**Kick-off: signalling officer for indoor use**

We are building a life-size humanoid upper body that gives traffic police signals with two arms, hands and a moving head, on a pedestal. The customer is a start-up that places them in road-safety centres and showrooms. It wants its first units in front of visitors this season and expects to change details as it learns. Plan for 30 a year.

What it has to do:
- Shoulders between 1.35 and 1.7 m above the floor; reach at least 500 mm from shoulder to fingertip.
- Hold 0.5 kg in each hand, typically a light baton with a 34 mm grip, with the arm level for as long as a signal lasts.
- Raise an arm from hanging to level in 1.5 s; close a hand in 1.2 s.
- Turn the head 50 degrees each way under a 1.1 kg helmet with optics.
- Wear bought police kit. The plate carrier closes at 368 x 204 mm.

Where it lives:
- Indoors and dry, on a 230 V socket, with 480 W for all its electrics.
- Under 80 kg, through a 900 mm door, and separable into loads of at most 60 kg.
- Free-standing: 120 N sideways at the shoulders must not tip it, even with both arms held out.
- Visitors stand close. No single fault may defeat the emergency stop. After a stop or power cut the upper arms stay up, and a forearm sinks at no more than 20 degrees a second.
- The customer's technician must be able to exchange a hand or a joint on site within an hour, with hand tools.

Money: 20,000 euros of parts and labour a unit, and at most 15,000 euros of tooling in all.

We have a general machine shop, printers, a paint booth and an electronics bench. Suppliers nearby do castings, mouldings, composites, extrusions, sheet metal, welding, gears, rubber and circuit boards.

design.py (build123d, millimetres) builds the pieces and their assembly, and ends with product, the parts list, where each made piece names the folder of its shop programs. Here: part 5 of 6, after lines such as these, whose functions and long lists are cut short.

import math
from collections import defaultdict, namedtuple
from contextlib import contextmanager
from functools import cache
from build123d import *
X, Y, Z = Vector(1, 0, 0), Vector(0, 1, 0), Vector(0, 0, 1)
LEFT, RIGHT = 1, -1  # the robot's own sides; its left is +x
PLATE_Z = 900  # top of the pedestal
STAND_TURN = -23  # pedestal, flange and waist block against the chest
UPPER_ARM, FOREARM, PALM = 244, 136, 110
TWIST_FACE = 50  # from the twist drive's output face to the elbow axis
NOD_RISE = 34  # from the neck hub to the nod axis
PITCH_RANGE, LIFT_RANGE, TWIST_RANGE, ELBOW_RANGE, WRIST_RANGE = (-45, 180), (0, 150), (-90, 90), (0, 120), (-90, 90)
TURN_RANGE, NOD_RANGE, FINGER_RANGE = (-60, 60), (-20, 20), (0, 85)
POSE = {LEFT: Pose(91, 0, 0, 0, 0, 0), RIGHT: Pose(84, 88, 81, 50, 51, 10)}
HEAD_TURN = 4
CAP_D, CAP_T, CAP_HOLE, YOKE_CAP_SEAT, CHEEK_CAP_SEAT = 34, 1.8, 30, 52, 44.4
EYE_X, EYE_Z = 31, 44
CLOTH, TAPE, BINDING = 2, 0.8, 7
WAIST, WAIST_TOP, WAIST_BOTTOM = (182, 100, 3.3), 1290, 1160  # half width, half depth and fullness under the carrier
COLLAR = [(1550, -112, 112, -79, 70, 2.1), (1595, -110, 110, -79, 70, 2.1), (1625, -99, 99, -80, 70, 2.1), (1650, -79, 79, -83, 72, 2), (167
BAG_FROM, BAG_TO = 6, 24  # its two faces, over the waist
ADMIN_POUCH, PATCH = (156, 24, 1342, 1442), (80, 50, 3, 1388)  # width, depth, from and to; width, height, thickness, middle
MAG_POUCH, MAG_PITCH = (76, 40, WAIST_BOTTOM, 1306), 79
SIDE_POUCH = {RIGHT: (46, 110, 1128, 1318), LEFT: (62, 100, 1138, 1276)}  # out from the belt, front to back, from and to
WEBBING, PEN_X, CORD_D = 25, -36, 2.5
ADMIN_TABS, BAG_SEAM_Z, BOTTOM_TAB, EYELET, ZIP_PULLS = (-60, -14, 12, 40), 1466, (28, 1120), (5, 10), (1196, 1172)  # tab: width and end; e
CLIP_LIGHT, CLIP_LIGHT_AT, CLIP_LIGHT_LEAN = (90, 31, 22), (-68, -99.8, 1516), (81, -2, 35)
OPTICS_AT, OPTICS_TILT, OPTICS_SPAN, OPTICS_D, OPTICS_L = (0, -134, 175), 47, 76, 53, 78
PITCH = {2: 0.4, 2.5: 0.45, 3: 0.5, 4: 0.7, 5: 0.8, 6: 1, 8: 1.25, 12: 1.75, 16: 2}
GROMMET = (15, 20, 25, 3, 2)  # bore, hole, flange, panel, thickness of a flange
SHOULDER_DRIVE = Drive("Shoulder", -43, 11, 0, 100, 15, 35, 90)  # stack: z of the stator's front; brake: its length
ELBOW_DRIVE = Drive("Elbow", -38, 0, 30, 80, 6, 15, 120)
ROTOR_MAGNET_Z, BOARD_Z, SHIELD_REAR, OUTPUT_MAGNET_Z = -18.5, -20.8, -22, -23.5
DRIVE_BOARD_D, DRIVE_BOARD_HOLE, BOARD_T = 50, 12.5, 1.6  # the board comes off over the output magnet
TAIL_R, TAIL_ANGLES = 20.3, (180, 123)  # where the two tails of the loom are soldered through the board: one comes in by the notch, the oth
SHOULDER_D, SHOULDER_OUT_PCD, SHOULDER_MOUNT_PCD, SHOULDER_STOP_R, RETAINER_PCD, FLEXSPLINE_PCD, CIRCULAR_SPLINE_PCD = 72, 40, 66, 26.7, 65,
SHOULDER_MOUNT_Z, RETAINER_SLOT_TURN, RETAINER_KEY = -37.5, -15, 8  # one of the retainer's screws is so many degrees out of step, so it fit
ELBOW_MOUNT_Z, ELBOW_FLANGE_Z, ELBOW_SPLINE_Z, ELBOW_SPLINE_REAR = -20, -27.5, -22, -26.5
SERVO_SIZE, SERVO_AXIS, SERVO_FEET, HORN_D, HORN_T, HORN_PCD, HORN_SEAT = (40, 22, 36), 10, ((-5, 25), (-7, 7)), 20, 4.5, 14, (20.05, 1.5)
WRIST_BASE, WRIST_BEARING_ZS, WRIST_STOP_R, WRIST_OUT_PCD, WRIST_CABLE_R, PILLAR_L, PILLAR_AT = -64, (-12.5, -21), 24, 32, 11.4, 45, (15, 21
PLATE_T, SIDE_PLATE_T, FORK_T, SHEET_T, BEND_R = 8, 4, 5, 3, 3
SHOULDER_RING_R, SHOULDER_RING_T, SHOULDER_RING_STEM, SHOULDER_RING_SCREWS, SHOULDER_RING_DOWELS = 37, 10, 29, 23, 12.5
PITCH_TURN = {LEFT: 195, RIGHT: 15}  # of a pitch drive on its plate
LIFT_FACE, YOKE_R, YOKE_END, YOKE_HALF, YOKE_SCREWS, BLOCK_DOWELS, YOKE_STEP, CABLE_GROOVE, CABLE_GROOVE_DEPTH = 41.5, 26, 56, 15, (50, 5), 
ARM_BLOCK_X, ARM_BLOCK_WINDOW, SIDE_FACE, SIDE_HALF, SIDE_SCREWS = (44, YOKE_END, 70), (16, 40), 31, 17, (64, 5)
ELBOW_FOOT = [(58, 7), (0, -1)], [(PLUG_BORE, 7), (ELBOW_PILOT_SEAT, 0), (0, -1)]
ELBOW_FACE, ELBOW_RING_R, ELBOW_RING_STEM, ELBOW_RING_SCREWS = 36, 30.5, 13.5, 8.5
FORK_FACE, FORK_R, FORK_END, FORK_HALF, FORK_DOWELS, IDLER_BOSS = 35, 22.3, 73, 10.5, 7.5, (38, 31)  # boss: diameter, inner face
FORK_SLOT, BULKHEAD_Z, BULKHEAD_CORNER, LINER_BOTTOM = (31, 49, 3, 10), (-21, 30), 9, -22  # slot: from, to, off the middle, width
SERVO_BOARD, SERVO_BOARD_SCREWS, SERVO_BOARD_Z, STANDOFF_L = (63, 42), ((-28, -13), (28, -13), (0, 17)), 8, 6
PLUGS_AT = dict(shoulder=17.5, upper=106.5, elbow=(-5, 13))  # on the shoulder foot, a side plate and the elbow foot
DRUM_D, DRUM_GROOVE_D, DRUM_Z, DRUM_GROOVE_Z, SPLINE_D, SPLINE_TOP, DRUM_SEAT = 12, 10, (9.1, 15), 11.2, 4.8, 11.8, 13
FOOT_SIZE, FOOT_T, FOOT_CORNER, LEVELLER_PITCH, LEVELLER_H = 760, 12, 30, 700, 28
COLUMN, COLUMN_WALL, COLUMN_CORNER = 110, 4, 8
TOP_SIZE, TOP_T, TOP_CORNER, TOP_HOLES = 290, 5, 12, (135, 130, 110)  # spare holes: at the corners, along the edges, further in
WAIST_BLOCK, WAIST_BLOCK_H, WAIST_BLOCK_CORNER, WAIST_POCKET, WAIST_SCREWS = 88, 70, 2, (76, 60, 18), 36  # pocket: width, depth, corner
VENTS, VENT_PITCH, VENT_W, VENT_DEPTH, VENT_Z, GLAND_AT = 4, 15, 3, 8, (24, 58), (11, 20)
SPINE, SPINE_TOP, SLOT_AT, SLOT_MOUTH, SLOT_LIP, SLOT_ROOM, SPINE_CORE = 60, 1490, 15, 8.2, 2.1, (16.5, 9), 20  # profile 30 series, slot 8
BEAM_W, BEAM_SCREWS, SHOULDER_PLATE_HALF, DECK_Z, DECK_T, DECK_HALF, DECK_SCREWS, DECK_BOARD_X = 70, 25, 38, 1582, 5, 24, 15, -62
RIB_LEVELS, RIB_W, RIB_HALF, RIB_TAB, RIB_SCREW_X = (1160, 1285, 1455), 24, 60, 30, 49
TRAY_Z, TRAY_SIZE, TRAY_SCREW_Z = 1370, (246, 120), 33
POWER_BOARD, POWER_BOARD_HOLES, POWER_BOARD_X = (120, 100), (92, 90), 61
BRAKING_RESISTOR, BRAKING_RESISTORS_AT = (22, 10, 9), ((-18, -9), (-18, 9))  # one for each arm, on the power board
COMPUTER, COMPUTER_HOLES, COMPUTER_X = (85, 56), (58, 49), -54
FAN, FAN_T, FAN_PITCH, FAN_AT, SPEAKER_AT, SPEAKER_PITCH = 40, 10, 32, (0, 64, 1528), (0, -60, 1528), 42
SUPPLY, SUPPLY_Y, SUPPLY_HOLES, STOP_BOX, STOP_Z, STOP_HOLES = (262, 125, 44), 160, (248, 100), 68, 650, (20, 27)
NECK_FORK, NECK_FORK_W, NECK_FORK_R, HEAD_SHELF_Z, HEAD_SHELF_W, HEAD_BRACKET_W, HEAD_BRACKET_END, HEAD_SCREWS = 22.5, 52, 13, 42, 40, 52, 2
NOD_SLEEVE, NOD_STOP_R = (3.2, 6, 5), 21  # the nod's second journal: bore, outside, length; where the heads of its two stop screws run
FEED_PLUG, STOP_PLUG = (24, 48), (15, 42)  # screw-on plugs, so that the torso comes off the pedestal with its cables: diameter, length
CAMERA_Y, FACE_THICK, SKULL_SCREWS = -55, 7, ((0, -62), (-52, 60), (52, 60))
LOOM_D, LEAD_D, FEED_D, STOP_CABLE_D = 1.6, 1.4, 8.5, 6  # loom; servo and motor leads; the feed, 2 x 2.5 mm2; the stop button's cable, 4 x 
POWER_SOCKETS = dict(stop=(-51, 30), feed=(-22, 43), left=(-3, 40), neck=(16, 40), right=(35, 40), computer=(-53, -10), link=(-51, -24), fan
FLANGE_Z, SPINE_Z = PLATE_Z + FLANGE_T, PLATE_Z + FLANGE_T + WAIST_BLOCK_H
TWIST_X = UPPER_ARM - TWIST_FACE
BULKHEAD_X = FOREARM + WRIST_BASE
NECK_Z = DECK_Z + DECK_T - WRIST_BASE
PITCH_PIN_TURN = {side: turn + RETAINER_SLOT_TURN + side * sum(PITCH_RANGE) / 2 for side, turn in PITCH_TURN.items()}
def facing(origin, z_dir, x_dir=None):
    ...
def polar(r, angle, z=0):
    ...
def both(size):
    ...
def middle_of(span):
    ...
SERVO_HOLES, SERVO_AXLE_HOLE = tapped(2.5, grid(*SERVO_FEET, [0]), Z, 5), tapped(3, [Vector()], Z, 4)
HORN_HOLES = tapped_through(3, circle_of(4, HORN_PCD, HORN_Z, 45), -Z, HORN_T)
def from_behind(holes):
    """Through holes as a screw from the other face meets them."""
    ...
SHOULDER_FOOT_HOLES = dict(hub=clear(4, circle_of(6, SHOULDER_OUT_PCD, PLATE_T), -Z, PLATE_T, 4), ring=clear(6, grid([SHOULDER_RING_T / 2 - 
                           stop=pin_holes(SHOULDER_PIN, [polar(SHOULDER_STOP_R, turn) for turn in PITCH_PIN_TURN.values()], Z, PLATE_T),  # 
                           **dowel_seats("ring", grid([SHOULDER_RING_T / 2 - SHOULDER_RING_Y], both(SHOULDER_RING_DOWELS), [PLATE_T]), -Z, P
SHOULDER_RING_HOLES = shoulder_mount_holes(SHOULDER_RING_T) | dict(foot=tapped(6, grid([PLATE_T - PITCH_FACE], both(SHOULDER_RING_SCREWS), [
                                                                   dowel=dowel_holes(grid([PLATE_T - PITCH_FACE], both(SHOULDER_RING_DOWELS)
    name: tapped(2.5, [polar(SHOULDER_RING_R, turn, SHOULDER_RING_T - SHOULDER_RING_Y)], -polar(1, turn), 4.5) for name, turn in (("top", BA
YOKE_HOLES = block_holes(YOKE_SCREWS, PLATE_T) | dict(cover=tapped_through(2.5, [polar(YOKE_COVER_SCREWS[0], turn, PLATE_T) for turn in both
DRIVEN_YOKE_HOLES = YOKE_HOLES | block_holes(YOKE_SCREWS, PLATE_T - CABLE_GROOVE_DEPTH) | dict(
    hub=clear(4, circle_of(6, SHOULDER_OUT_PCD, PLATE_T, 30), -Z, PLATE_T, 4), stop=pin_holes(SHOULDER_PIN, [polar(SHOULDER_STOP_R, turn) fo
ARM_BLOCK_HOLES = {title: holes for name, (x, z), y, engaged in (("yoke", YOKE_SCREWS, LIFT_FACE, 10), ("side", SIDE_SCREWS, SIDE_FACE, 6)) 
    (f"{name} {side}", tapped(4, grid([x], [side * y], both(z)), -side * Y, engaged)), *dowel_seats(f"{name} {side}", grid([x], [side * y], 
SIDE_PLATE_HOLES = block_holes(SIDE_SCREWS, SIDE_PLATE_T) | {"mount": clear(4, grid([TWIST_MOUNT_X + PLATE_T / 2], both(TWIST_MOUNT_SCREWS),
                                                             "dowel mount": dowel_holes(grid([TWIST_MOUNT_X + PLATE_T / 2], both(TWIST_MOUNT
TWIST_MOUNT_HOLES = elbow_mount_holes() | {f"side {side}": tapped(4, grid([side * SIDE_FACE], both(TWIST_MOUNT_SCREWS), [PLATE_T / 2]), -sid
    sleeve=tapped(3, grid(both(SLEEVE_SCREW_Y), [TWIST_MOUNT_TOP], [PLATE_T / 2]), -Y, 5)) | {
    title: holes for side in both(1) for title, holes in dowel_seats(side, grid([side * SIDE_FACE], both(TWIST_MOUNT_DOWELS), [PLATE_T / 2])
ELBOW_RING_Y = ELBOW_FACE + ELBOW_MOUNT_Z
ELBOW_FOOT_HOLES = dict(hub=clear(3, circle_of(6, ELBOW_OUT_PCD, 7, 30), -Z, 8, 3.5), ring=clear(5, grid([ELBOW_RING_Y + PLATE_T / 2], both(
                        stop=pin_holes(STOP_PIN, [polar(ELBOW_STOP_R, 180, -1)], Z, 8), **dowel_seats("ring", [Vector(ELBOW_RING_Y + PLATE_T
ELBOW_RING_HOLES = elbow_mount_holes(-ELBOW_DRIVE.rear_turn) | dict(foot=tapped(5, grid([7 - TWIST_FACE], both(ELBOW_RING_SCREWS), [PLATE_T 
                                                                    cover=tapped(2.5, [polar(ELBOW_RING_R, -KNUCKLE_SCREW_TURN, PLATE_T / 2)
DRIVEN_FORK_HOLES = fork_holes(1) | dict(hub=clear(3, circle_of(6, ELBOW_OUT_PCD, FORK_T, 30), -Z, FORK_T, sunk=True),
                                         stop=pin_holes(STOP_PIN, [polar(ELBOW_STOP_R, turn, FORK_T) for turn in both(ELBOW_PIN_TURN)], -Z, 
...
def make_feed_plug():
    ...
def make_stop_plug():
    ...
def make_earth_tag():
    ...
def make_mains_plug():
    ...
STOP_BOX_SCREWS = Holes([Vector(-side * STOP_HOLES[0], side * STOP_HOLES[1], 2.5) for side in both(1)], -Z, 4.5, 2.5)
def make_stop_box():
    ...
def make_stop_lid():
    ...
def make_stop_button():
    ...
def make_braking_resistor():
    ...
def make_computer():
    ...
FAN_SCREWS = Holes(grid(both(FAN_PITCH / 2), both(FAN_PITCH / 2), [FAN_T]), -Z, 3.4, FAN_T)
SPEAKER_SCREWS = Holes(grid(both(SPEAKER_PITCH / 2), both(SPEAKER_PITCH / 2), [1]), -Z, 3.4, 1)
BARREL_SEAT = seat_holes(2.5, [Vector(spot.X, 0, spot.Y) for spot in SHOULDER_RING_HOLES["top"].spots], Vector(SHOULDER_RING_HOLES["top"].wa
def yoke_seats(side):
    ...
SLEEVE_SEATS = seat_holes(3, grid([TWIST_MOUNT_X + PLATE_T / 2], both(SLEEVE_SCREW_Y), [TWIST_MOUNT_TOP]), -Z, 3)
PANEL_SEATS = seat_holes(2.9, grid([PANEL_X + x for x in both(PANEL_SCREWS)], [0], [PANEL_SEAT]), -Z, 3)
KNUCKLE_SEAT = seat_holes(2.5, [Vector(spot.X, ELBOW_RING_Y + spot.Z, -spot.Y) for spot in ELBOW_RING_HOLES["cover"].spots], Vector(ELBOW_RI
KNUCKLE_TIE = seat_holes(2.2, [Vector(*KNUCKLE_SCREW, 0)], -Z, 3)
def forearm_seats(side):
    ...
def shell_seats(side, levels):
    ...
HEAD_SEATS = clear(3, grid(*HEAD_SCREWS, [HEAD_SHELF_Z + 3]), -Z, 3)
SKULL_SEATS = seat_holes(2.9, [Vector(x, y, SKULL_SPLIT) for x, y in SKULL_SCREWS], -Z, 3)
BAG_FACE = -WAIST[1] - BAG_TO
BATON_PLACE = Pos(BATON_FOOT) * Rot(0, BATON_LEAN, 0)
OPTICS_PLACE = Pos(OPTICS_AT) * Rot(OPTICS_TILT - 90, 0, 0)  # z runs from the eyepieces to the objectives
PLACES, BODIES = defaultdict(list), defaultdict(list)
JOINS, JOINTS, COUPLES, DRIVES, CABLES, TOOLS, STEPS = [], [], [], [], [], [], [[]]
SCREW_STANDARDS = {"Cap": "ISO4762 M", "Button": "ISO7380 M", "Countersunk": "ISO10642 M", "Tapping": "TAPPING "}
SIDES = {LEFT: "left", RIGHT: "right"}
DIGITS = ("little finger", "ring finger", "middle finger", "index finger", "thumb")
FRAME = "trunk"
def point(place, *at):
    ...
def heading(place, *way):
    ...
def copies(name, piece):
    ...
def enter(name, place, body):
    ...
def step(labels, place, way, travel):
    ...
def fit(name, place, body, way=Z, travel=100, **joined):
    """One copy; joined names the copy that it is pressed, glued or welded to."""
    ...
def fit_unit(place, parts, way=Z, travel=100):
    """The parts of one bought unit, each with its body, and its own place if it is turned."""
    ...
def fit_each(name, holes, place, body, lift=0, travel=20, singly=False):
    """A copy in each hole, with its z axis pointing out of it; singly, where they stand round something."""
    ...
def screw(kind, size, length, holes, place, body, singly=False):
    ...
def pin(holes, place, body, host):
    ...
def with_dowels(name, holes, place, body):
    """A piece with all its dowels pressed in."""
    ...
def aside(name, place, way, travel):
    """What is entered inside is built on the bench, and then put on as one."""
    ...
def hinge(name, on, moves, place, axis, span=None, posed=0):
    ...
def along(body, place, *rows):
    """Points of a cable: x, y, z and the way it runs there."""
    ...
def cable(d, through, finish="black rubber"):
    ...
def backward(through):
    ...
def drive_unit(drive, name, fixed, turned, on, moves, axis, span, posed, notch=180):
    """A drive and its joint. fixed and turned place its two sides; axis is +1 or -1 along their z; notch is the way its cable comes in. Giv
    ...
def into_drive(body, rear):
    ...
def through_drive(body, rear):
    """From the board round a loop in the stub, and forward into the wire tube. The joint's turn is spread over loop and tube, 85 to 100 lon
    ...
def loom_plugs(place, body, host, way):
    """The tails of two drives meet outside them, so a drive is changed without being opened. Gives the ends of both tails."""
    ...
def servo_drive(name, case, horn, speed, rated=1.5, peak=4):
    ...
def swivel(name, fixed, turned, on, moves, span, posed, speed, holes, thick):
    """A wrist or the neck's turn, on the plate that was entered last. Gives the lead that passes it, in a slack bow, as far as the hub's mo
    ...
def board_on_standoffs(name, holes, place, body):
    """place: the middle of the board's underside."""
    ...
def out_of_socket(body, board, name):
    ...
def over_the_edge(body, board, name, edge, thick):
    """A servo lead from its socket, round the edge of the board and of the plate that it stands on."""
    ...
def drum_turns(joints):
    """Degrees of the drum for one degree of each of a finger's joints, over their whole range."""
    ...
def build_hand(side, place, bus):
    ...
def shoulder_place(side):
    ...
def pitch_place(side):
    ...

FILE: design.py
def build_arm(side, feed):
    word, pose = SIDES[side], POSE[side]
    shoulder, upper, elbow, fore = (f"{word} {link}" for link in ("shoulder", "upper arm", "knuckle", "forearm"))
    at_shoulder = shoulder_place(side)
    at_upper = at_shoulder * Rot(0, 90 - pose.lift, 0)
    at_elbow = at_upper * Pos(UPPER_ARM, 0, 0) * Rot(side * (pose.twist - 90), 0, 0)
    at_fore = at_elbow * Rot(0, pose.elbow, 0)
    at_hand = at_fore * Pos(FOREARM, 0, 0) * Rot(pose.wrist, 0, 0)

    pitch = pitch_place(side)
    with aside(word + " pitch drive", pitch, Z, 110):
        pitch_rear = drive_unit(SHOULDER_DRIVE, word + " pitch", pitch * Rot(0, 0, PITCH_TURN[side]), pitch, FRAME, shoulder, -side, PITCH_RANGE, 0)
    screw("Cap", 3, 16, SHOULDER_PLATE_HOLES["mount"], pitch * Pos(0, 0, SHOULDER_MOUNT_Z - PLATE_T), FRAME, singly=True)
    lift_face = facing((0, -LIFT_FACE, 0), -Y, X)
    lift = at_shoulder * lift_face
    lift_ring = lift * Pos(0, 0, SHOULDER_MOUNT_Z - SHOULDER_RING_T)
    with aside(word + " shoulder bracket", pitch, Z, 30):
        foot = with_dowels("Shoulder foot", SHOULDER_FOOT_HOLES, pitch, shoulder)
        pin(SHOULDER_FOOT_HOLES["stop"]._replace(spots=[polar(SHOULDER_STOP_R, PITCH_PIN_TURN[side])]), pitch, shoulder, foot)
        fit("Shoulder ring", lift_ring, shoulder, X)
        screw("Countersunk", 6, 16, SHOULDER_FOOT_HOLES["ring"], pitch, shoulder)
    screw("Cap", 4, 10, SHOULDER_FOOT_HOLES["hub"], pitch, shoulder)
    yoke = at_upper * lift_face
    with aside(word + " lift drive", lift, Z, 110):
        lift_rear = drive_unit(SHOULDER_DRIVE, word + " lift", lift, yoke * Rot(0, 0, 30), shoulder, upper, 1, LIFT_RANGE, pose.lift)
    screw("Cap", 3, 18, SHOULDER_RING_HOLES["mount"], lift_ring, shoulder)
    from_pitch, to_lift = loom_plugs(pitch * Pos(PLUGS_AT["shoulder"], 0, PLATE_T), shoulder, foot, X)
    for half in (at_shoulder, at_shoulder * Rot(180, 0, 0)):
        fit("Barrel cover", half, shoulder, travel=50)
        screw("Button", 2.5, 6, BARREL_SEAT, half, shoulder)
    with aside(word + " driven yoke", yoke, Z, 20):
        pin(DRIVEN_YOKE_HOLES["stop"], yoke, upper, fit("Driven yoke", yoke, upper))
    screw("Cap", 4, 10, DRIVEN_YOKE_HOLES["hub"], yoke, upper)

    twist, twisted = at_upper * facing((TWIST_X, 0, 0), X, Y), at_elbow * facing((-TWIST_FACE, 0, 0), X, Y)
    mount = twist * Pos(0, 0, ELBOW_MOUNT_Z)
    with aside(word + " upper arm frame", at_upper, Y, 40):
        with_dowels("Twist mount", TWIST_MOUNT_HOLES, mount, upper)
        with aside(word + " twist drive", twist, -Z, 40):
            twist_rear = drive_unit(ELBOW_DRIVE, word + " twist", twist * Rot(0, 0, 90 - 90 * side), twisted, upper, elbow, side, TWIST_RANGE, pose.twist, 30 + 90 * side)
        screw("Cap", 2.5, 18, TWIST_MOUNT_HOLES["mount"], mount, upper)
        near, far = (at_upper * facing((0, end * SIDE_FACE, 0), end * Y, X) for end in both(1))
        side_plate = fit("Side plate", near, upper)
        screw("Countersunk", 4, 10, SIDE_PLATE_HOLES["mount"], near, upper)
        with aside(word + " arm block", at_upper, Y, 40):
            with_dowels("Arm block", ARM_BLOCK_HOLES, at_upper, upper)
        screw("Countersunk", 4, 10, SIDE_PLATE_HOLES["block"], near, upper)
        fit("Side plate", far, upper)
        for name in ("mount", "block"):
            screw("Countersunk", 4, 10, SIDE_PLATE_HOLES[name], far, upper)
    screw("Countersunk", 4, 16, DRIVEN_YOKE_HOLES["block"], yoke, upper)
    from_lift, to_twist = loom_plugs(at_upper * facing((PLUGS_AT["upper"], -SIDE_FACE, 0), Y, X), upper, side_plate, Y)
    idler = at_upper * facing((0, LIFT_FACE, 0), Y, X)
    with aside(word + " idler yoke", idler, Z, 20):
        plate_copy = fit("Idler yoke", idler, upper)
        JOINS.append([fit_unit(idler, [("Idler bearing outer", upper), ("Idler bearing inner", shoulder)], -Z)[0], plate_copy, "press"])
    screw("Countersunk", 4, 16, YOKE_HOLES["block"], idler, upper)
    fit("Sleeve", at_upper, upper, X, 150)
    screw("Button", 3, 8, SLEEVE_SEATS, at_upper, upper)
    fit("Arm panel", at_upper, upper, travel=20)
    screw("Tapping", 2.9, 9.5, PANEL_SEATS, at_upper, upper)
    for end, name in zip(both(1), ("Driven yoke cover", "Idler yoke cover")):
        cover = fit(name, at_upper, upper, end * Y, 60)
        screw("Button", 2.5, 6, yoke_seats(end), at_upper, upper)
        fit("Joint cap", at_upper * facing((0, end * YOKE_CAP_SEAT, 0), end * Y), upper, travel=10, glue=cover)

    ring = at_elbow * facing((0, ELBOW_RING_Y, 0), Y, X)
    with aside(word + " elbow bracket", twisted, Z, 30):
        foot = with_dowels("Elbow foot", ELBOW_FOOT_HOLES, twisted, elbow)
        pin(ELBOW_FOOT_HOLES["stop"], twisted, elbow, foot)
        fit("Elbow ring", ring, elbow, X)
        screw("Countersunk", 5, 16, ELBOW_FOOT_HOLES["ring"], twisted, elbow)
    screw("Cap", 3, 8, ELBOW_FOOT_HOLES["hub"], twisted, elbow)
    from_twist, to_elbow = loom_plugs(twisted * Pos(*PLUGS_AT["elbow"], ELBOW_FOOT[0][0][1]) * ABOUT, elbow, foot, Z)
    elbow_face = facing((0, ELBOW_FACE, 0), Y, X)
    bend = at_elbow * elbow_face * Rot(0, 0, middle_of(ELBOW_RANGE) - 90)
    with aside(word + " elbow drive", bend, -Z, 90):
        elbow_rear = drive_unit(ELBOW_DRIVE, word + " elbow", bend, at_fore * elbow_face, elbow, fore, 1, ELBOW_RANGE, pose.elbow, 180 + ELBOW_DRIVE.rear_turn)
    screw("Cap", 2.5, 18, ELBOW_RING_HOLES["mount"], ring, elbow, singly=True)
    fit("Outer knuckle cover", at_elbow, elbow, Z, 45)
    screw("Button", 2.5, 6, KNUCKLE_SEAT, at_elbow, elbow)
    fit("Inner knuckle cover", at_elbow, elbow, -Z, 45)
    screw("Tapping", 2.2, 9.5, KNUCKLE_TIE, at_elbow, elbow)

    driven_fork, idler_fork = (at_fore * facing((0, end * FORK_FACE, 0), end * Y, X) for end in (1, -1))
    with aside(word + " driven fork", driven_fork, Z, 20):
        pin(from_behind(DRIVEN_FORK_HOLES["stop"]), driven_fork, fore, fit("Driven fork", driven_fork, fore))
    screw("Countersunk", 3, 8, DRIVEN_FORK_HOLES["hub"], driven_fork, fore)
    wrist = at_fore * facing((FOREARM, 0, 0), X, Z)
    base = wrist * Pos(0, 0, WRIST_BASE)
    board = base * facing((SERVO_BOARD_Z, 0, -PLATE_T - STANDOFF_L), -Z, -Y)
    with aside(word + " wrist and hand", at_fore, -Y, 40):  # built and tested on the bench; it comes off with the idler fork, one screw and one plug
        with_dowels("Bulkhead", BULKHEAD_HOLES, base, fore)
        bus = swivel(word + " wrist", wrist, at_hand * facing((0, 0, 0), X, Z), fore, word + " hand", WRIST_RANGE, pose.wrist, 180, BULKHEAD_HOLES, PLATE_T)
        board_on_standoffs("Servo board", SERVO_BOARD_HOLES, board, fore)
        near_lead, far_lead = (over_the_edge(fore, board, name, BULKHEAD_Z[1] - SERVO_BOARD_Z + 1.5, PLATE_T) for name in ("near", "far"))
        build_hand(side, at_hand, far_lead + bus)
    screw("Countersunk", 4, 12, DRIVEN_FORK_HOLES["bulkhead"], driven_fork, fore)
    with aside(word + " idler fork", idler_fork, Z, 20):
        plate_copy = fit("Idler fork", idler_fork, fore)
        JOINS.append([fit_unit(idler_fork * Pos(0, 0, IDLER_BOSS[1] - FORK_FACE), [("Idler bearing outer", fore), ("Idler bearing inner", elbow)], -Z)[0], plate_copy, "press"])
    screw("Countersunk", 4, 12, IDLER_FORK_HOLES["bulkhead"], idler_fork, fore)
    fit("Elbow liner", at_fore, fore, -Z, 40)
    for end, name in zip(both(1), ("Idler forearm cover", "Driven forearm cover")):
        cover = fit(name, at_fore, fore, end * Y, 50)
        screw("Tapping", 2.2, 13, forearm_seats(end)["liner"], at_fore, fore)
        screw("Button", 2.5, 6, forearm_seats(end)["fork"], at_fore, fore)
        fit("Joint cap", at_fore * facing((0, end * CHEEK_CAP_SEAT, 0), end * Y), fore, travel=10, glue=cover)

    cable(LOOM_D, feed + along(FRAME, pitch_rear, (-36, 0, BOARD_Z - 5, 1, 0, 0)) + into_drive(FRAME, pitch_rear))
    cable(LOOM_D, through_drive(FRAME, pitch_rear) + along(shoulder, at_shoulder, (-45.2, 0, 0, 1, 0, 0)) + from_pitch)
    cable(LOOM_D, to_lift + along(shoulder, at_shoulder, (-37.1, 31.6, 0, 1, 1, 0), (-32.6, 36, 0, 1, 1, 0)) + into_drive(shoulder, lift_rear))
    cable(LOOM_D, through_drive(shoulder, lift_rear) + along(upper, at_upper, (0, -43.4, 0, 0, -1, 0), (5.3, -48.7, 0, 1, 0, 0), (55, -48.5, 0, 1, 0, 0), (61.3, -44, 0, 0.4, 1, 0), (69, -37.5, 0, 1, 0.3, 0), (82, -33, 0, 1, 0.55, 0)) + from_lift)
    cable(LOOM_D, to_twist + along(upper, at_upper, (122.8, -23.6, 4.1, 0, 1, 1), (122.8, -14.2, 13.5, 0, 1, 1)) + along(upper, twist_rear, (-TAIL_R, 0, -27.4, 0, 0, 1)) + into_drive(upper, twist_rear)[1:])
    cable(LOOM_D, through_drive(upper, twist_rear) + along(elbow, at_elbow, (-45.7, 0, 0, 1, 0, 0), (-39.7, 6, 0, 0, 1, 0), (-39.7, 12.3, 6.5, 0, 0, 1)) + from_twist)
    cable(LOOM_D, to_elbow + along(elbow, at_elbow, (-35, -23.5, 6.5, 0.6, -0.5, -0.8)) + into_drive(elbow, elbow_rear))
    z = FORK_SLOT[2]
    cable(LOOM_D, through_drive(elbow, elbow_rear) + along(fore, at_fore, (0, 35.9, 0, 0, 1, 0), (5.2, 41.1, 0, 1, 0, 0), (34, 41.1, z, 1, 0, 0), (40, 35.1, z, 0, -1, 0), (41, 8, 19, 0.1, -1, 0.5)) + backward(out_of_socket(fore, board, "loom")))
    cable(LEAD_D, near_lead + along(fore, at_fore, (BULKHEAD_X + 8, 16.5, 27.5, 1, 0, -0.6), (BULKHEAD_X + 13, SERVO_SIZE[1] / 2, 24.5, 0, -1, 0)))


STAND = Rot(0, 0, STAND_TURN)
TRAY = facing((0, SPINE / 2, TRAY_Z), Y, -X)
POWER = TRAY * Pos(POWER_BOARD_X, 0, SHEET_T + STANDOFF_L)
NECK = facing((0, 0, NECK_Z), Z, Y)
HEAD = Pos(0, 0, NECK_Z + NOD_RISE) * Rot(0, 0, HEAD_TURN)
HERE, ABOUT = Pos(0, 0, 0), Rot(0, 0, 180)


def from_socket(name, rise, *way):
    """The start of a cable on the power board: straight up, then round to a way along the board."""
    x, y = POWER_SOCKETS[name]
    return along(FRAME, POWER, (x, y, BOARD_T, 0, 0, 1), (x + rise * way[0], y + rise * way[1], BOARD_T + rise, *way, 0))


def build_pedestal():
    foot_place, top_place = STAND * Pos(0, 0, LEVELLER_H), STAND * Pos(0, 0, PLATE_Z - TOP_T)
    foot = fit("Foot plate", foot_place, FRAME)
    column = fit("Column", foot_place * Pos(0, 0, FOOT_T), FRAME, weld=foot)  # MIG fillets
    fit("Top plate", top_place, FRAME, weld=column)
    step([enter("Leveller", foot_place * Pos(spot.X, spot.Y, 0), FRAME) for spot in FOOT_HOLES["levellers"].spots], foot_place, -Z, 55)
    fit_each("Leveller nut", FOOT_HOLES["levellers"], foot_place, FRAME, travel=45)
    supply = foot_place * Pos(0, SUPPLY_Y, FOOT_T)
    fit_unit(supply, [("Supply", FRAME), ("Feed plug", FRAME, supply * facing((14 - SUPPLY[0] / 2, 0, SUPPLY[2] / 2), -X))])
    screw("Cap", 4, 10, SUPPLY_SCREWS, supply, FRAME, singly=True)
    fit_each("Earth tag", FOOT_HOLES["earth"], foot_place, FRAME)  # on a spot that is masked from the coating
    screw("Button", 5, 10, FOOT_HOLES["earth"], foot_place * Pos(0, 0, 0.8), FRAME)
    fit("Mains plug", STAND * Pos(420, SUPPLY_Y, 0), FRAME)
    box = STAND * facing((0, COLUMN / 2, STOP_Z), Y, -X)
    fit_unit(box, [("Stop box", FRAME), ("Stop plug", FRAME, box * facing((0, -STOP_BOX / 2 - 6, 13.5), -Y))])
    screw("Cap", 4, 8, STOP_BOX_SCREWS, box, FRAME)
    fit_unit(box, [("Stop lid", FRAME), ("Stop button", "stop button")])
    JOINTS.append({"name": "stop button", "type": "slide", "on": FRAME, "moves": "stop button", "at": box.position, "axis": heading(box, -Z), "range": [0, 5], "holds_by": ["Stop button-1", "Stop lid-1"]})

    end, z, earth = SUPPLY[0] / 2 - 14, LEVELLER_H + FOOT_T + SUPPLY[2] / 2, FOOT_HOLES["earth"].spots[0]
    # The supply's own mains lead, 3 m long, is drawn short
    cable(7, along(FRAME, STAND, (end, SUPPLY_Y, z, 1, 0, 0), (280, SUPPLY_Y, 45, 1, 0, -0.1), (370, SUPPLY_Y, 15, 1, 0, -0.15), (420, SUPPLY_Y, 12, 1, 0, 0)))
    cable(2.6, along(FRAME, STAND, (-end, SUPPLY_Y - 30, z, -1, 0, 0), (-end - 22, SUPPLY_Y - 55, z - 6, 0, -1, -0.2), (earth.X - 12, earth.Y, LEVELLER_H + FOOT_T + 2.2, 1, 0, 0)), "green plastic")
    y, z_in = GLAND_AT[0], FLANGE_Z + GLAND_AT[1]
    starts = dict(feed=along(FRAME, STAND, (-end - FEED_PLUG[1], SUPPLY_Y, z, -1, 0, 0), (-240, 110, 200, 0, -0.3, 1), (-212, 30, 640, 0, 0, 1), (-205, 24, 800, 0.15, 0, 1), (-176, 13, 890, 0.6, 0, 1)),
                  stop=along(FRAME, box, (0, -STOP_BOX / 2 - 6 - STOP_PLUG[1], 13.5, 0, -1, 0)) + along(FRAME, STAND, (-75, 60, 500, -1, -0.1, 0), (-165, 35, 660, -0.25, -0.2, 1), (-185, 8, 810, 0, -0.15, 1), (-165, -9, 892, 0.6, 0, 1)))
    top = SPINE_TOP + PLATE_T + GROMMET[4]
    terminal = point(POWER, *POWER_SOCKETS["feed"], BOARD_T + FEED_D / 2)
    ends = dict(feed=along(FRAME, HERE, (-21, 22.4, top + 29, -4, 5, 0), (terminal.X, terminal.Y, top, 0, 0, -1), (*terminal, 0, 0, -1)),
                stop=along(FRAME, HERE, (5, 22, top + 23, 0, 1, 0), (5, 44, top - 2, 0, 0, -1), (-6, 56, RIB_LEVELS[2] + 5, -0.3, 0.3, -1)) + backward(from_socket("stop", 22, 0, 1)))
    for name, side, d, x in (("feed", 1, FEED_D, -3.1), ("stop", -1, STOP_CABLE_D, 4.3)):
        cable(d, starts[name] + along(FRAME, STAND, (-115, side * y, z_in - 2, 1, 0, 0.1), (-70, side * y, z_in, 1, 0, 0), (-36, side * y, z_in, 1, 0, 0))
              + along(FRAME, HERE, (x, 0, SPINE_Z - 14, 0, 0, 1), (x, 0, top, 0, 0, 1)) + ends[name])


def grommet(place, host):
    fit("Grommet", place, FRAME, travel=20, snap=host)


def build_trunk():
    block_place, flange, spine = STAND * Pos(0, 0, FLANGE_Z), STAND * Pos(0, 0, PLATE_Z), Pos(0, 0, SPINE_Z)
    with aside("spine", HERE, Z, 40):
        grommet(block_place * Pos(0, 0, WAIST_POCKET[1] + GROMMET[3]), fit("Waist block", block_place, FRAME))
        fit_each("Feed gland", WAIST_BLOCK_HOLES["feed"], block_place, FRAME)
        fit_each("Gland", WAIST_BLOCK_HOLES["stop"], block_place, FRAME)
        fit("Spine", spine, FRAME)
        screw("Cap", 8, 25, from_behind(WAIST_BLOCK_HOLES["spine"]), block_place, FRAME)
        fit("Flange", flange, FRAME, -Z)
        screw("Countersunk", 6, 16, FLANGE_HOLES["block"], flange, FRAME)
    fit_each("Flange bolt", FLANGE_HOLES["plate"], flange, FRAME, travel=30)
    under = from_behind(TOP_PLATE_HOLES["flange"])
    fit_each("Flange washer", under, STAND * Pos(0, 0, PLATE_Z - TOP_T), FRAME, singly=True)
    fit_each("Flange nut", under, STAND * Pos(0, 0, PLATE_Z - TOP_T), FRAME, 1.6, singly=True)

    def in_slots(holes, place):
        for spot in holes.spots:
            at = point(place, spot + holes.way * (SHEET_T + SLOT_LIP))
            fit("Slot nut", facing(at, -heading(place, holes.way), Z), FRAME, X, SPINE_TOP - at.Z + 10)

    ribs = [Pos(0, 0, z) * turn * Pos(SPINE / 2, 0, 0) for z in RIB_LEVELS for turn in (HERE, ABOUT)]
    for place in ribs:
        in_slots(RIB_HOLES["spine"], place)
    in_slots(TRAY_HOLES["spine"], TRAY)
    for place in ribs:
        with aside(f"rib {len(PLACES['Rib']) + 1}", place, X, 100):
            rib = fit("Rib", place, FRAME)
            for side in both(1):
                JOINS.append([*fit_each("Clinch nut", from_behind(RIB_HOLES[f"nut {side}"]), place, FRAME), rib, "press"])
        screw("Button", 5, 10, RIB_HOLES["spine"], place, FRAME)
    fit("Tray", TRAY, FRAME)
    screw("Button", 5, 10, TRAY_HOLES["spine"], TRAY, FRAME)
    board_on_standoffs("Power board", POWER_BOARD_SCREWS, POWER, FRAME)
    for x, y in BRAKING_RESISTORS_AT:  # soldered, and bedded in silicone
        fit("Braking resistor", POWER * Pos(x, y, BOARD_T), FRAME, travel=30, glue="Power board-1")
    computer = TRAY * Pos(COMPUTER_X, 0, SHEET_T + STANDOFF_L)
    board_on_standoffs("Computer", COMPUTER_SCREWS, computer, FRAME)
    beam = Pos(0, 0, SPINE_TOP)
    with aside("shoulder beam", HERE, Z, 100):
        grommet(beam * Pos(0, 0, PLATE_T), fit("Shoulder beam", beam, FRAME))
    screw("Cap", 8, 25, BEAM_HOLES["spine"], beam, FRAME)
    for side in SIDES:
        place = pitch_place(side) * Pos(0, 0, SHOULDER_MOUNT_Z - PLATE_T)
        fit("Shoulder plate", place, FRAME)
        screw("Cap", 5, 20, SHOULDER_PLATE_HOLES["beam"], place, FRAME)
    for name, x in (("computer", 30), ("link", 0)):
        cable(2, from_socket(name, 20, -1, 0) + along(FRAME, computer, (x + 12, COMPUTER[1] / 2 - 3.5, 22, -1, 0, 0), (x, COMPUTER[1] / 2 - 3.5, 10, 0, 0, -1)))
    return computer

def build_head(computer):
    base, turned, fork = NECK * Pos(0, 0, WRIST_BASE), NECK * Rot(0, 0, HEAD_TURN), HEAD * Pos(0, 0, -NOD_RISE)
    board = facing((DECK_BOARD_X, 0, DECK_Z - STANDOFF_L), -Z, X)
    with aside("neck unit", HERE, Z, 30):
        fit("Neck deck", base, FRAME)
        bus = swivel("neck turn", NECK, turned, FRAME, "neck", TURN_RANGE, HEAD_TURN, 90, DECK_HOLES, DECK_T)
        board_on_standoffs("Servo board", SERVO_BOARD_HOLES, board, FRAME)
    screw("Countersunk", 4, 12, DECK_HOLES["plates"], base, FRAME)
    with aside("neck fork", HERE, Z, 20):
        bracket = fit("Neck fork", fork, "neck")
        pin(from_behind(NECK_FORK_HOLES["stop"]), fork, "neck", bracket)
        fit("Nod bush", HEAD * facing((-NECK_FORK, 0, 0), X), "neck", travel=10, press=bracket)
    screw("Cap", 3, 8, NECK_FORK_HOLES["hub"], fork, "neck")
    servo = HEAD * facing((HEAD_BRACKET_X, 0, 0), X, Z)
    with aside("nod servo", HERE, Z, 40):
        fit("Head bracket", HEAD, "head")
        case, horn = fit_unit(servo, [("Nod servo", "head"), ("Nod horn", "neck")], travel=60)
        screw("Countersunk", 2.5, 8, HEAD_BRACKET_HOLES["servo"], HEAD, "head")
        screw("Cap", 4, 6, HEAD_BRACKET_HOLES["stops"], HEAD, "head")
    screw("Cap", 3, 6, NECK_FORK_HOLES["horn"], fork, "neck")
    fit_each("Nod sleeve", HEAD_BRACKET_HOLES["axle"], HEAD, "head")
    screw("Cap", 3, 12, HEAD_BRACKET_HOLES["axle"], HEAD * Pos(-NOD_SLEEVE[2], 0, 0), "head")
    hinge("neck nod", "neck", "head", HEAD, X, NOD_RANGE)
    servo_drive("neck nod", case, horn, 60, 2, 6)
    with aside("head", HERE, Z, 100):
        head = fit("Head", HEAD, "head")
        for x in both(EYE_X):
            fit("Camera", HEAD * facing((x, CAMERA_Y, EYE_Z), -Y, X), "head", -Z, 12, glue=head)
    screw("Button", 3, 6, HEAD_SEATS, HEAD, "head")
    fit("Skull cap", HEAD, "head", travel=20)
    screw("Tapping", 2.9, 9.5, SKULL_SEATS, HEAD, "head")

    cable(LOOM_D, from_socket("neck", 10, 0, 1) + along(FRAME, HERE, (-74, 46, 1520, 0.2, -0.1, 1), (-64, 26, 1553, 0.2, -1, 0.3)) + backward(out_of_socket(FRAME, board, "loom")))
    near_lead, far_lead = (over_the_edge(FRAME, board, name, DECK_HALF + 2, DECK_T) for name in ("near", "far"))
    low = DECK_Z + DECK_T + 5.5
    cable(LEAD_D, near_lead + along(FRAME, HERE, (-37, 26, low + 6, 1, 0, 0), (-SERVO_SIZE[1] / 2, 25, low + 6, 1, 0, 0)))
    far_lead += along(FRAME, HERE, (-68, 29, low, 1, 0.5, 0), (-22, 33, low, 1, 0, 0))
    for apart, finish in zip(both(Vector(0.3, 0.3, 0.3)), ("red plastic", "black plastic")):  # the nod servo's third core, for its data, runs with these
        cable(1, [[body, at + apart, way] for body, at, way in far_lead + bus + along("head", HEAD, (0, 0, -SERVO_AXIS, 0, 0, 1))], finish)
    for side, y in zip(both(1), (1, 19)):  # each camera's lead lies in a loop under the collar, 120 long, of which turn and nod need 75
        cable(2, along("head", HEAD, (side * EYE_X, CAMERA_Y + 3, EYE_Z, 0, 1, 0), (side * 28, -40, 28, 0, 0, -1), (side * 10, -38, -30, 0, 0, -1), (side * 24, -46, -50, side, 0, -0.2), (side * 50, -36, -55, 0, 1, -0.3), (side * 36, -24, -62, -side, 0, -0.2))
              + along(FRAME, HERE, (side * 22, -26, 1610, -side * 0.2, 0, -1), (32 + side * 3, -30, 1570 + side * 3, 1, 0.2, -0.3), (68 + side * 3, 36, 1525, 0.1, 1, -0.8), (122 + side * 3, 48, 1430, 0.2, 0, -1))
              + along(FRAME, computer, (-COMPUTER[0] / 2 - 2, y, 8, 1, 0, 0)))


def build_shells():
    speaker, fan = facing(SPEAKER_AT, Y, X), facing(FAN_AT, -Y, X)
    with aside("chest", HERE, -Y, 120):
        fit("Chest shell", HERE, FRAME)
        fit("Speaker", speaker, FRAME)
        screw("Tapping", 2.9, 9.5, SPEAKER_SCREWS, speaker, FRAME)
    with aside("back", HERE, Y, 120):
        fit("Back shell", HERE, FRAME)
        fit_unit(fan, [("Fan frame", FRAME), ("Fan rotor", "fan")])
        screw("Tapping", 2.9, 16, FAN_SCREWS, fan, FRAME)
    hinge("fan", FRAME, "fan", fan, Z)
    for side, turn in zip(both(1), (HERE, ABOUT)):
        screw("Button", 4, 10, shell_seats(side, RIB_LEVELS[1:]), HERE, FRAME)
        fit("Waist shell", turn, FRAME, -Y, 100)
        screw("Button", 4, 10, shell_seats(-1, RIB_LEVELS[:1]), turn, FRAME)
    for through in (from_socket("fan", 22, 0, 1) + along(FRAME, HERE, (-70, 66, 1460, 0, 0, 1), (-40, 59, FAN_AT[2], 1, 0, 0), (-FAN / 2, 59, FAN_AT[2], 1, 0, 0)),
                    from_socket("speaker", 18, 1, 0) + along(FRAME, HERE, (-128, 25, 1380, 0, -1, 0.6), (-70, -45, 1490, 0.6, -0.1, 1), (-20, -35, SPEAKER_AT[2], 1, 0, 0))):
        for apart, finish in zip(both(Vector(0.6, 0, -0.8)), ("red plastic", "black plastic")):
            cable(LEAD_D, [[body, at + apart, way] for body, at, way in through], finish)


def wear(body, place, *names, **joined):
    """Cloth is opened, laid round what is there and shut again. Its zip or straps hold it on."""
    labels = [enter(name, own[0] if own else place, body) for name, *own in ((name,) if isinstance(name, str) else name for name in names)]
    STEPS[-1].append({"put": labels, "in_place": "opened"})
    JOINS.extend([labels[0], other, how] for how, other in joined.items())
    return labels[0]


def dress():
    collar_copy = wear(FRAME, HERE, "Collar", "Collar zip", "Bib zip", ("Zip pull", Pos(0, COLLAR[-2][3] - CLOTH - 0.3, COLLAR[-2][0] - 3)), rests="Chest shell-1")
    vest = wear(FRAME, HERE, "Vest yoke", "Vest skirt", "Armhole binding", ("Armhole binding", ABOUT), "Neck binding", "Hem binding", "Vest zip", "Chest tape", ("Chest tape", ABOUT), "Chest tape mirrored", ("Chest tape mirrored", ABOUT),
                "Left pocket", "Right pocket", "Radio pocket", "Left pocket tape", "Right pocket tape", "Left front tape", "Right front tape", "Back tape", rests=collar_copy)
    belt = wear(FRAME, HERE, "Cummerbund", "Shoulder strap", ("Shoulder strap", ABOUT), rests=vest)
    front, back = (fit("Plate bag", turn, FRAME, -Y, 60, sew=belt) for turn in (HERE, ABOUT))
    JOINS.extend([bag, f"Shoulder strap-{k}", "sew"] for bag in (front, back) for k in (1, 2))
    for name in ("Admin pouch", "Loop panel", "Magazine pouches"):  # pouches are laced through the webbing
        fit(name, HERE, FRAME, -Y, 60, sew=front)
    for side, word in SIDES.items():
        fit(word.title() + " side pouch", HERE, FRAME, side * X, 60, sew=belt)
    face, mouth = BAG_FACE - MAG_POUCH[1] - CORD_D / 2, MAG_POUCH[3]
    for x in (-MAG_PITCH, 0, MAG_PITCH):  # shock cords at the pouches' mouths, and at both ends of the cummerbund
        cable(CORD_D, along(FRAME, HERE, (x - 18, face, mouth - 16, 0.3, 0, 1), (x, face, mouth + 12, 1, 0, 0), (x + 18, face, mouth - 16, 0.3, 0, -1)), "black fabric")
    for side in both(1):
        cable(CORD_D, along(FRAME, HERE, (side * 150, -90, 1255, side, -1, -1), (side * 160, -100, 1215, 0, 0, -1), (side * 150, -90, 1175, -side, 1, -1)), "black fabric")
    face, mouth = BAG_FACE - ADMIN_POUCH[1] + 3.5, ADMIN_POUCH[3] + 10
    for x in (ADMIN_TABS[0], *ADMIN_TABS[2:]):  # cords of the pull tabs, and of the side pouch's zip
        cable(1.5, along(FRAME, HERE, (x - 6, face, mouth, 0, 0, 1), (x, face, mouth + 6, 1, 0, 0), (x + 6, face, mouth, 0, 0, -1)), "black fabric")
    x, y, z = 13 - WAIST[0] - BAG_FROM - SIDE_POUCH[RIGHT][0], -SIDE_POUCH[RIGHT][1] / 2 - 2, ZIP_PULLS[0] + 9
    cable(CORD_D, along(FRAME, HERE, (x, y, z + 30, 0, -1, -0.8), (x, y - 7, z + 15, 0, 0, -1), (x, y - 3, z, 0, 0.4, -1)), "black fabric")
    fit("Chest patch", Pos(0, BAG_FACE - ADMIN_POUCH[1] + 3, PATCH[3]), FRAME, -Y, 10, glue="Admin pouch-1")  # held by hook and loop
    fit("Pen", Pos(PEN_X, BAG_FACE - 9, ADMIN_POUCH[2] + 3), FRAME, travel=110, rests="Admin pouch-1")
    fit("White box", Pos(-MAG_PITCH, BAG_FACE - MAG_POUCH[1] + 5, MAG_POUCH[2] + 3), FRAME, travel=150, rests="Magazine pouches-1")
    grip, *_ = fit_unit(BATON_PLACE, [(name, FRAME) for name in ("Baton grip", "Baton blue lens", "Baton red lens", "Baton cap")], travel=60)
    JOINS.append([grip, "Left side pouch-1", "rests"])
    light = Pos(CLIP_LIGHT_AT) * Rot(*CLIP_LIGHT_LEAN)
    clip, *_ = fit_unit(light, [("Clip light base", FRAME), ("Clip light blue lens", FRAME), ("Clip light red lens", FRAME, light * ABOUT)], X, 30)
    JOINS.append([clip, "Shoulder strap-2", "clamp"])
    frame, *_ = fit_unit(HEAD, [(name, "head") for name in ("Glasses frame", "Left lens", "Right lens")], travel=130)
    JOINS.append([frame, "Head-1", "rests"])
    optics = HEAD * OPTICS_PLACE
    helmet_parts = ("Helmet pad", "Helmet shell", "Helmet rim", "Left rail", "Right rail", "Left trim", "Right trim", "Left helmet patch", "Right helmet patch", "Shroud", "Mount arm")
    pad, *_ = fit_unit(HEAD, [*((name, "head") for name in helmet_parts), ("Binoculars", "head", optics), *(("Eyepiece lens", "head", optics * Pos(x, 0, 0)) for x in both(OPTICS_SPAN / 2))], travel=140)
    JOINS.append([pad, "Skull cap-1", "rests"])
    for side in both(1):  # the chin strap holds the helmet on; it is drawn as a round cord, and its buckle under the collar is left out
        cable(4, along("head", HEAD, (side * 103, -24, 40, -side * 0.8, 0, -0.6), (side * 70, -28, 2, -side * 0.4, -0.1, -1), (side * 50, -34, -36, -side * 0.5, 0, -1)), "black fabric")


def showing(**angles):
    moves = {}
    for name, angle in angles.items():
        word, joint = name.split("_")
        pose = POSE[LEFT if word == "left" else RIGHT]
        if word == "neck":
            moves[f"neck {joint}"] = angle - HEAD_TURN * (joint == "turn")
        elif joint == "hand":
            moves |= {f"{word} {digit}": (angle[0] - pose.fingers) * drum_turns(3) for digit in DIGITS[:-1]} | {f"{word} thumb": (angle[1] - pose.thumb) * drum_turns(2)}
        else:
            moves[f"{word} {joint}"] = angle - getattr(pose, joint, 0)
    return moves


def lay_out():
    build_pedestal()
    computer = build_trunk()
    build_arm(LEFT, from_socket("left", 29, -1, 0) + along(FRAME, HERE, (62, 68, 1425, 1, -0.1, 0.4), (94, 54, 1515, 0.1, 0, 1)))
    build_arm(RIGHT, from_socket("right", 10, 0, 1) + along(FRAME, HERE, (-96, 54, 1515, -0.1, 0, 1)))
    build_head(computer)
    build_shells()
    dress()


# ================================================================ pieces

def made(material, finish, *names):
    return {name: {"folder": name.lower().replace(" ", "_"), "material": material, "finish": finish} for name in names}


def bought(unit, material, **parts):
    """The parts of one unit, each with its finish, its grams and its threads."""
    return {name.replace("_", " "): {"bought": unit, "material": material, "finish": finish, "grams": grams} | ({"threads": threads[0]} if threads else {}) for name, (finish, grams, *threads) in parts.items()}


def standard(**parts):
    return {name.replace("_", " "): {"bought": size} for name, size in parts.items()}


def thread(male, d, start, end, pitch=0):
    return {"male": male, "d": d, "pitch": pitch or PITCH[d], "from": start, "to": end}


def threads_of(holes):
    return [thread(False, holes.thread, spot, spot + holes.way * holes.tap) for spot in holes.spots]


def screws_used():
    return {name: {"bought": SCREW_STANDARDS[name.split()[0]] + name.split()[2].lstrip("M")} | ({"finish": "zinc steel"} if name.split()[0] in ("Button", "Tapping") else {}) for name in PLACES if " screw " in name}


ALUMINIUM, SHEET, WHITE, BLACK_CLOTH, YELLOW_CLOTH, SILVER_CLOTH = "aluminium 6061-T6", "aluminium 5052-H32", "#f2f2f0 paint", "#141414 fabric", "#d6e61c fabric", "#e4e4e4 fabric"
PIECES = {
    **made("mild steel S235", "#242424 paint", "Foot plate", "Column", "Top plate"),
    **made(ALUMINIUM, "aluminium", "Flange", "Waist block", "Shoulder beam", "Shoulder plate", "Neck deck", "Shoulder ring", "Idler yoke", "Arm block", "Side plate", "Twist mount",
           "Elbow ring", "Idler fork", "Bulkhead", "Shoulder gear housing", "Retainer", "Shoulder motor housing", "Shoulder end shield", "Elbow gear housing", "Elbow motor housing",
           "Elbow end shield", "Wrist housing"),
    **made("aluminium 7075-T6", "aluminium", "Shoulder hub", "Elbow hub", "Wrist hub", "Rear cover", "Shoulder foot", "Driven yoke", "Elbow foot", "Driven fork", "Clamp sleeve"),
    **made("aluminium 6063-T6", "aluminium", "Spine"),
    **made(SHEET, "aluminium", "Rib", "Tray", "Neck fork", "Head bracket"),
    **made("alloy steel 42CrMo4", "steel", "Shoulder rotor shaft", "Elbow rotor shaft"),
    **made("stainless steel 304", "stainless steel", "Shoulder wire tube", "Elbow wire tube"),
    **made("FR4", "green plastic", "Drive board", "Servo board", "Power board"),
    **made("PA12", WHITE, "Barrel cover", "Driven yoke cover", "Idler yoke cover", "Joint cap", "Sleeve", "Arm panel", "Outer knuckle cover", "Inner knuckle cover", "Driven forearm cover", "Idler forearm cover", "Elbow liner",
           "Left hand frame", "Right hand frame", "Left back cover", "Right back cover", "Left palm cover", "Right palm cover"),
    **made("PA12", "white plastic", "Finger root", "Finger middle", "Finger tip", "Drum", "Chest shell", "Back shell", "Waist shell"),
    **made("PA12", "#e8c4a4 paint", "Head", "Skull cap"),
    **standard(Flange_bolt="ISO4017 M8x25", Flange_nut="ISO7040 M8", Flange_washer="ISO7089 M8", Leveller_nut="ISO4032 M12", Clinch_nut="CLINCH M4", Finger_pin="ISO2338 3x14", Gland="GLAND M12", Feed_gland="GLAND M16",
               Rotor_bearing_outer="BEARING 6801", Rotor_bearing_inner="BEARING 6801", Idler_bearing_outer="BEARING 6804", Idler_bearing_inner="BEARING 6804"),
    **bought("hardened dowel pin 4 m6 x 10, steel, ISO 8734", "hardened steel, 60 HRC", Shoulder_stop_pin=("ground steel", 0.98)),
    **bought("hardened dowel pin 3 m6 x 10, steel, ISO 8734", "hardened steel, 60 HRC", Stop_pin=("ground steel", 0.55)),
    **bought("rubber grommet for a 20 mm hole, 20 x 15, 3 mm panel", "rubber", Grommet=("black rubber", 2.17)),
    **bought("hardened dowel pin 3 m6 x 8, steel, ISO 8734", "hardened steel, 60 HRC", Dowel_pin=("ground steel", 0.44)),
    **bought("hardened diamond locating pin 4 m6 x 8, head 2.95 over 1 mm lands, steel", "hardened steel, 60 HRC", Diamond_pin=("ground steel", 0.55)),
    **bought("wave washer for a 21 mm bearing, 20.6 x 17 x 0.3, four waves, 195 N/mm", "spring steel", Wave_washer=("steel", 0.25)),
    **bought("wave washer for a 30 mm shaft, 34 x 30.4 x 0.3, six waves, 180 N/mm", "spring steel", Wrist_wave_washer=("steel", 0.43)),
    **bought("ground spacer sleeve 6 x 3.2 x 5, steel", "stainless steel", Nod_sleeve=("ground steel", 0.8)),
    **bought("rotary shaft seal 8 x 12 x 3, single lip, nbr", "nbr rubber", Tube_seal=("black rubber", 0.2)),
    **bought("keyed plug and socket, 2 poles of 15 A and 2 for signals, on foam tape", "pa6", Loom_plugs=("yellow plastic", 3.5)),
    **bought("ground steel pin 3 x 64", "bearing steel", Knuckle_pin=("steel", 3.5)),
    **bought("thin section bearing 6706, 30 x 37 x 4, radial, sealed, 1.1 kN", "bearing steel", Wrist_bearing_outer=("ground steel", 4.2), Wrist_bearing_inner=("ground steel", 3.4)),
    **bought("crossed roller bearing 30 x 55 x 10, split outer ring, sealed on one side, 8.36 kN", "bearing steel", Shoulder_bearing_outer=("ground steel", 70.4), Shoulder_bearing_inner=("ground steel", 49.3)),
    **bought("crossed roller bearing 30 x 55 x 10, split outer ring, sealed on one side, 8.36 kN", "nbr rubber", Shoulder_bearing_seal=("black rubber", 0.2)),
    **bought("crossed roller bearing 20 x 36 x 8, split outer ring, sealed on one side, 3.1 kN", "bearing steel", Elbow_bearing_outer=("ground steel", 23.5), Elbow_bearing_inner=("ground steel", 16.4)),
    **bought("crossed roller bearing 20 x 36 x 8, split outer ring, sealed on one side, 3.1 kN", "nbr rubber", Elbow_bearing_seal=("black rubber", 0.1)),
    **bought("shaft circlip DIN 471 30 x 1.5, groove 28.6 x 1.6", "spring steel", Shaft_circlip=("blackened steel", 3.2)),
    **bought("flanged plain bush 6 x 8 x 4, flange 12, plastic", "filled pa6 with solid lubricant", Nod_bush=("dark grey plastic", 0.2)),
    **bought("male-female hexagon standoff M2.5 x 6 + 6, 5 across flats, brass", "brass", Board_standoff=("brass", 1.15, [thread(True, 2.5, (0, 0, 0), (0, 0, -6)), thread(False, 2.5, (0, 0, STANDOFF_L), (0, 0, 1.5))])),
    **bought("male-female hexagon standoff M4 x 45 + 8, 7 across flats, aluminium", "aluminium", Pillar=("aluminium", 5.2, [thread(True, 4, (0, 0, 0), (0, 0, -8)), thread(False, 4, (0, 0, PILLAR_L), (0, 0, PILLAR_L - 10))])),
    **bought("hammer nut for profile 30, slot 8, M5, steel", "mild steel", Slot_nut=("zinc steel", 3.6, [thread(False, 5, (0, 0, 1.6), (0, 0, -4.2))])),
    **bought("levelling foot M12 x 50, base 50, 450 kg", "zinc steel", Leveller=("zinc steel", 84, [thread(True, 12, (0, 0, 0), (0, 0, 50))])),
    **bought("ring terminal M5 for 1.5 mm2", "tinned copper", Earth_tag=("tin", 1)),
    **bought("frameless torque motor 50 x 8, bore 26, 0.25 N m, 0.75 at its peak, 24 V", "laminated silicon steel", Stator=("copper", 83), Rotor=("nickel", 32.5)),
    **bought("strain wave reducer, short cup component set 17, 100 to 1, 16 N m, 37 at its peak, hollow hub with seal seat", "alloy steel", Flexspline=("steel", 30), Circular_spline=("steel", 55), Wave_generator=("steel", 40)),
    **bought("strain wave reducer, short cup component set 14, 80 to 1, 7.7 N m, 19 at its peak, hollow hub with seal seat", "alloy steel", Elbow_flexspline=("steel", 12), Elbow_circular_spline=("steel", 30), Elbow_wave_generator=("steel", 24)),
    **bought("slim spring-applied brake 0.3 N m, 24 V 4 W, bore 11, 40 x 11", "steel", Brake_body=("blackened steel", 66), Brake_disc=("steel", 9)),
    **bought("encoder ring 35 x 11 x 1.5, 20-pole bonded neodymium track on a steel carrier", "steel", Rotor_magnet=("black ferrite", 6)),
    **bought("encoder ring magnet 12 x 8 x 2, magnetised across", "neodymium", Output_magnet=("nickel", 0.9)),
    **bought("bus servo 7.4 V, metal gears 300 to 1, 4 N m at 2.7 A, magnetic encoder", "aluminium", Bus_servo=("black plastic", 68, threads_of(SERVO_HOLES) + threads_of(SERVO_AXLE_HOLE))),
    **bought("bus servo 7.4 V, metal gears 300 to 1, 4 N m at 2.7 A, magnetic encoder", "steel", Servo_horn=("steel", 10, threads_of(HORN_HOLES))),
    **bought("bus servo 7.4 V, steel gears 380 to 1, 6 N m at 3.8 A, magnetic encoder", "aluminium", Nod_servo=("black plastic", 82, threads_of(SERVO_HOLES) + threads_of(SERVO_AXLE_HOLE))),
    **bought("bus servo 7.4 V, steel gears 380 to 1, 6 N m at 3.8 A, magnetic encoder", "steel", Nod_horn=("steel", 10, threads_of(HORN_HOLES))),
    **bought("micro bus servo 7.4 V, metal gears, 0.3 N m at 0.6 A, 300 degrees", "pa6, glass-filled", Micro_servo=("black plastic", 12.5), Micro_servo_spline=("brass", 0.7, [thread(False, 2, (0, 0, SPLINE_TOP), (0, 0, SPLINE_TOP - 5))])),
    **bought("sealed power supply 230 V to 24 V 480 W, IP67, with its own fuse and a screw-on output plug of 25 A", "aluminium", Supply=("aluminium", 2800), Feed_plug=("black plastic", 30)),
    **bought("moulded mains plug 10 A with earth", "pvc", Mains_plug=("black plastic", 40)),
    **bought("mushroom stop switch, 2 NC, in a surface box 68 x 68 with an M12 socket and plug", "abs", Stop_plug=("black plastic", 9), Stop_box=("grey plastic", 71), Stop_lid=("yellow plastic", 54), Stop_button=("red plastic", 14)),
    **bought("single-board computer 85 x 56, 5 V 10 W, with wireless network and heat sink", "FR4", Computer=("green plastic", 70)),
    **bought("wire-wound resistor 2.2 ohm 5 W, ceramic case 22 x 10 x 9", "aluminium oxide", Braking_resistor=("white plastic", 5)),
    **bought("axial fan 40 x 40 x 10, 5 V, 11 m3/h", "pbt, glass-filled", Fan_frame=("black plastic", 9), Fan_rotor=("dark grey plastic", 6)),
    **bought("square-frame voice speaker 52, 4 ohm, 5 W", "zinc steel", Speaker=("zinc steel", 106)),
    **bought("USB camera module 14 x 14, 5 V", "FR4", Camera=("black plastic", 3)),
    **bought("knitted zip collar", "fabric", Collar=("#46536f fabric", 130), Collar_zip=(BLACK_CLOTH, 5), Bib_zip=(BLACK_CLOTH, 5), Zip_pull=("steel", 3)),
    **bought("high-visibility mesh vest", "fabric", Vest_yoke=(YELLOW_CLOTH, 80), Vest_skirt=(YELLOW_CLOTH, 80), Armhole_binding=(BLACK_CLOTH, 5), Neck_binding=(BLACK_CLOTH, 5), Hem_binding=(BLACK_CLOTH, 8), Vest_zip=(BLACK_CLOTH, 12),
             Chest_tape=(SILVER_CLOTH, 4), Chest_tape_mirrored=(SILVER_CLOTH, 4), Left_pocket=(YELLOW_CLOTH, 15), Right_pocket=(YELLOW_CLOTH, 15), Left_pocket_tape=(SILVER_CLOTH, 3), Right_pocket_tape=(SILVER_CLOTH, 3),
             Radio_pocket=(BLACK_CLOTH, 8), Left_front_tape=(SILVER_CLOTH, 1), Right_front_tape=(SILVER_CLOTH, 1), Back_tape=(SILVER_CLOTH, 12)),
    **bought("plate carrier with pouches, sewn of nylon cloth and webbing", "fabric", Cummerbund=(BLACK_CLOTH, 240), Plate_bag=(BLACK_CLOTH, 300), Shoulder_strap=(BLACK_CLOTH, 50), Admin_pouch=(BLACK_CLOTH, 90), Loop_panel=(BLACK_CLOTH, 15),
             Magazine_pouches=(BLACK_CLOTH, 200), Left_side_pouch=(BLACK_CLOTH, 100), Right_side_pouch=(BLACK_CLOTH, 110)),
    **bought("hook-and-loop patch 80 x 50", "pvc", Chest_patch=("#d8141c plastic", 14)),
    **bought("ballpoint pen", "steel", Pen=("steel", 20)),
    **bought("remote control with its own cells", "abs", White_box=("white plastic", 100)),
    **bought("traffic light baton with its own cells", "pc", Baton_grip=("black plastic", 130), Baton_blue_lens=("#1428f0 plastic", 20), Baton_red_lens=("#ff2850 plastic", 28), Baton_cap=("white plastic", 5)),
    **bought("shoulder light with spring clip and its own cell", "pc", Clip_light_base=("black plastic", 30), Clip_light_blue_lens=("#1450d2 plastic", 9), Clip_light_red_lens=("#d21414 plastic", 9)),
    **bought("sunglasses", "pc", Glasses_frame=("black plastic", 22), Left_lens=("#1e1a18 plastic", 4), Right_lens=("#1e1a18 plastic", 4)),
    **bought("helmet with rails and flip-up binoculars", "abs", Helmet_shell=("black plastic", 480), Helmet_rim=("black rubber", 30), Left_rail=("black plastic", 35), Right_rail=("black plastic", 35), Left_trim=("#c81e28 plastic", 8),
             Right_trim=("#c81e28 plastic", 8), Left_helmet_patch=(BLACK_CLOTH, 2), Right_helmet_patch=(BLACK_CLOTH, 2), Shroud=("black plastic", 35), Mount_arm=("black plastic", 90),
             Binoculars=("black plastic", 330), Eyepiece_lens=("#9aa0a8 plastic", 2)),
    **bought("helmet with rails and flip-up binoculars", "foam", Helmet_pad=("black foam", 30)),
}
for springy in ("Shaft circlip", "Wave washer", "Wrist wave washer", "Grommet"):
    PIECES[springy]["flexible"] = True


if __name__ == "__main__":
    lay_out()
    assembly = Compound(children=[
        *copies("Foot plate", make_foot_plate()),  # Foot plate
        *copies("Column", make_column()),  # Column
        *copies("Top plate", make_top_plate()),  # Top plate
        *copies("Leveller", make_leveller()),  # Leveller
        *copies("Leveller nut", make_leveller_nut()),  # Leveller nut
        *copies("Supply", make_supply()),  # Supply
        *copies("Feed plug", make_feed_plug()),  # Feed plug
        *copies("Earth tag", make_earth_tag()),  # Earth tag
        *copies("Mains plug", make_mains_plug()),  # Mains plug
        *copies("Stop box", make_stop_box()),  # Stop box
        *copies("Stop plug", make_stop_plug()),  # Stop plug
        *copies("Stop lid", make_stop_lid()),  # Stop lid
        *copies("Stop button", make_stop_button()),  # Stop button
        *copies("Waist block", make_waist_block()),  # Waist block
        *copies("Grommet", make_grommet()),  # Grommet
        *copies("Feed gland", make_feed_gland()),  # Feed gland
        *copies("Gland", make_gland()),  # Gland
        *copies("Spine", make_spine()),  # Spine
        *copies("Flange", make_flange()),  # Flange
        *copies("Flange bolt", make_flange_bolt()),  # Flange bolt
        *copies("Flange washer", make_flange_washer()),  # Flange washer
        *copies("Flange nut", make_flange_nut()),  # Flange nut
        *copies("Slot nut", make_slot_nut()),  # Slot nut
        *copies("Rib", make_rib()),  # Rib
        *copies("Clinch nut", make_clinch_nut()),  # Clinch nut
        *copies("Tray", make_tray()),  # Tray
        *copies("Board standoff", make_board_standoff()),  # Board standoff
        *copies("Power board", make_power_board()),  # Power board
        *copies("Braking resistor", make_braking_resistor()),  # Braking resistor
        *copies("Computer", make_computer()),  # Computer
        *copies("Shoulder beam", make_shoulder_beam()),  # Shoulder beam
        *copies("Shoulder plate", make_shoulder_plate()),  # Shoulder plate
        *copies("Shoulder gear housing", make_shoulder_gear_housing()),  # Shoulder gear housing
        *copies("Shoulder bearing outer", make_shoulder_bearing_outer()),  # Shoulder bearing outer
        *copies("Shoulder bearing inner", make_shoulder_bearing_inner()),  # Shoulder bearing inner
        *copies("Shoulder bearing seal", make_shoulder_bearing_seal()),  # Shoulder bearing seal
        *copies("Retainer", make_retainer()),  # Retainer
        *copies("Shoulder hub", make_shoulder_hub()),  # Shoulder hub
        *copies("Flexspline", make_flexspline()),  # Flexspline
        *copies("Circular spline", make_circular_spline()),  # Circular spline
        *copies("Shoulder motor housing", make_shoulder_motor_housing()),  # Shoulder motor housing
        *copies("Stator", make_stator()),  # Stator
        *copies("Shoulder rotor shaft", make_shoulder_rotor_shaft()),  # Shoulder rotor shaft
        *copies("Rotor", make_rotor()),  # Rotor
        *copies("Rotor bearing outer", make_rotor_bearing_outer()),  # Rotor bearing outer
        *copies("Rotor bearing inner", make_rotor_bearing_inner()),  # Rotor bearing inner
        *copies("Wave washer", make_wave_washer()),  # Wave washer
        *copies("Shoulder end shield", make_shoulder_end_shield()),  # Shoulder end shield
        *copies("Brake body", make_brake_body()),  # Brake body
        *copies("Brake disc", make_brake_disc()),  # Brake disc
        *copies("Wave generator", make_wave_generator()),  # Wave generator
        *copies("Tube seal", make_tube_seal()),  # Tube seal
        *copies("Rotor magnet", make_rotor_magnet()),  # Rotor magnet
        *copies("Shoulder wire tube", make_shoulder_wire_tube()),  # Shoulder wire tube
        *copies("Drive board", make_drive_board()),  # Drive board
        *copies("Output magnet", make_output_magnet()),  # Output magnet
        *copies("Rear cover", make_rear_cover()),  # Rear cover
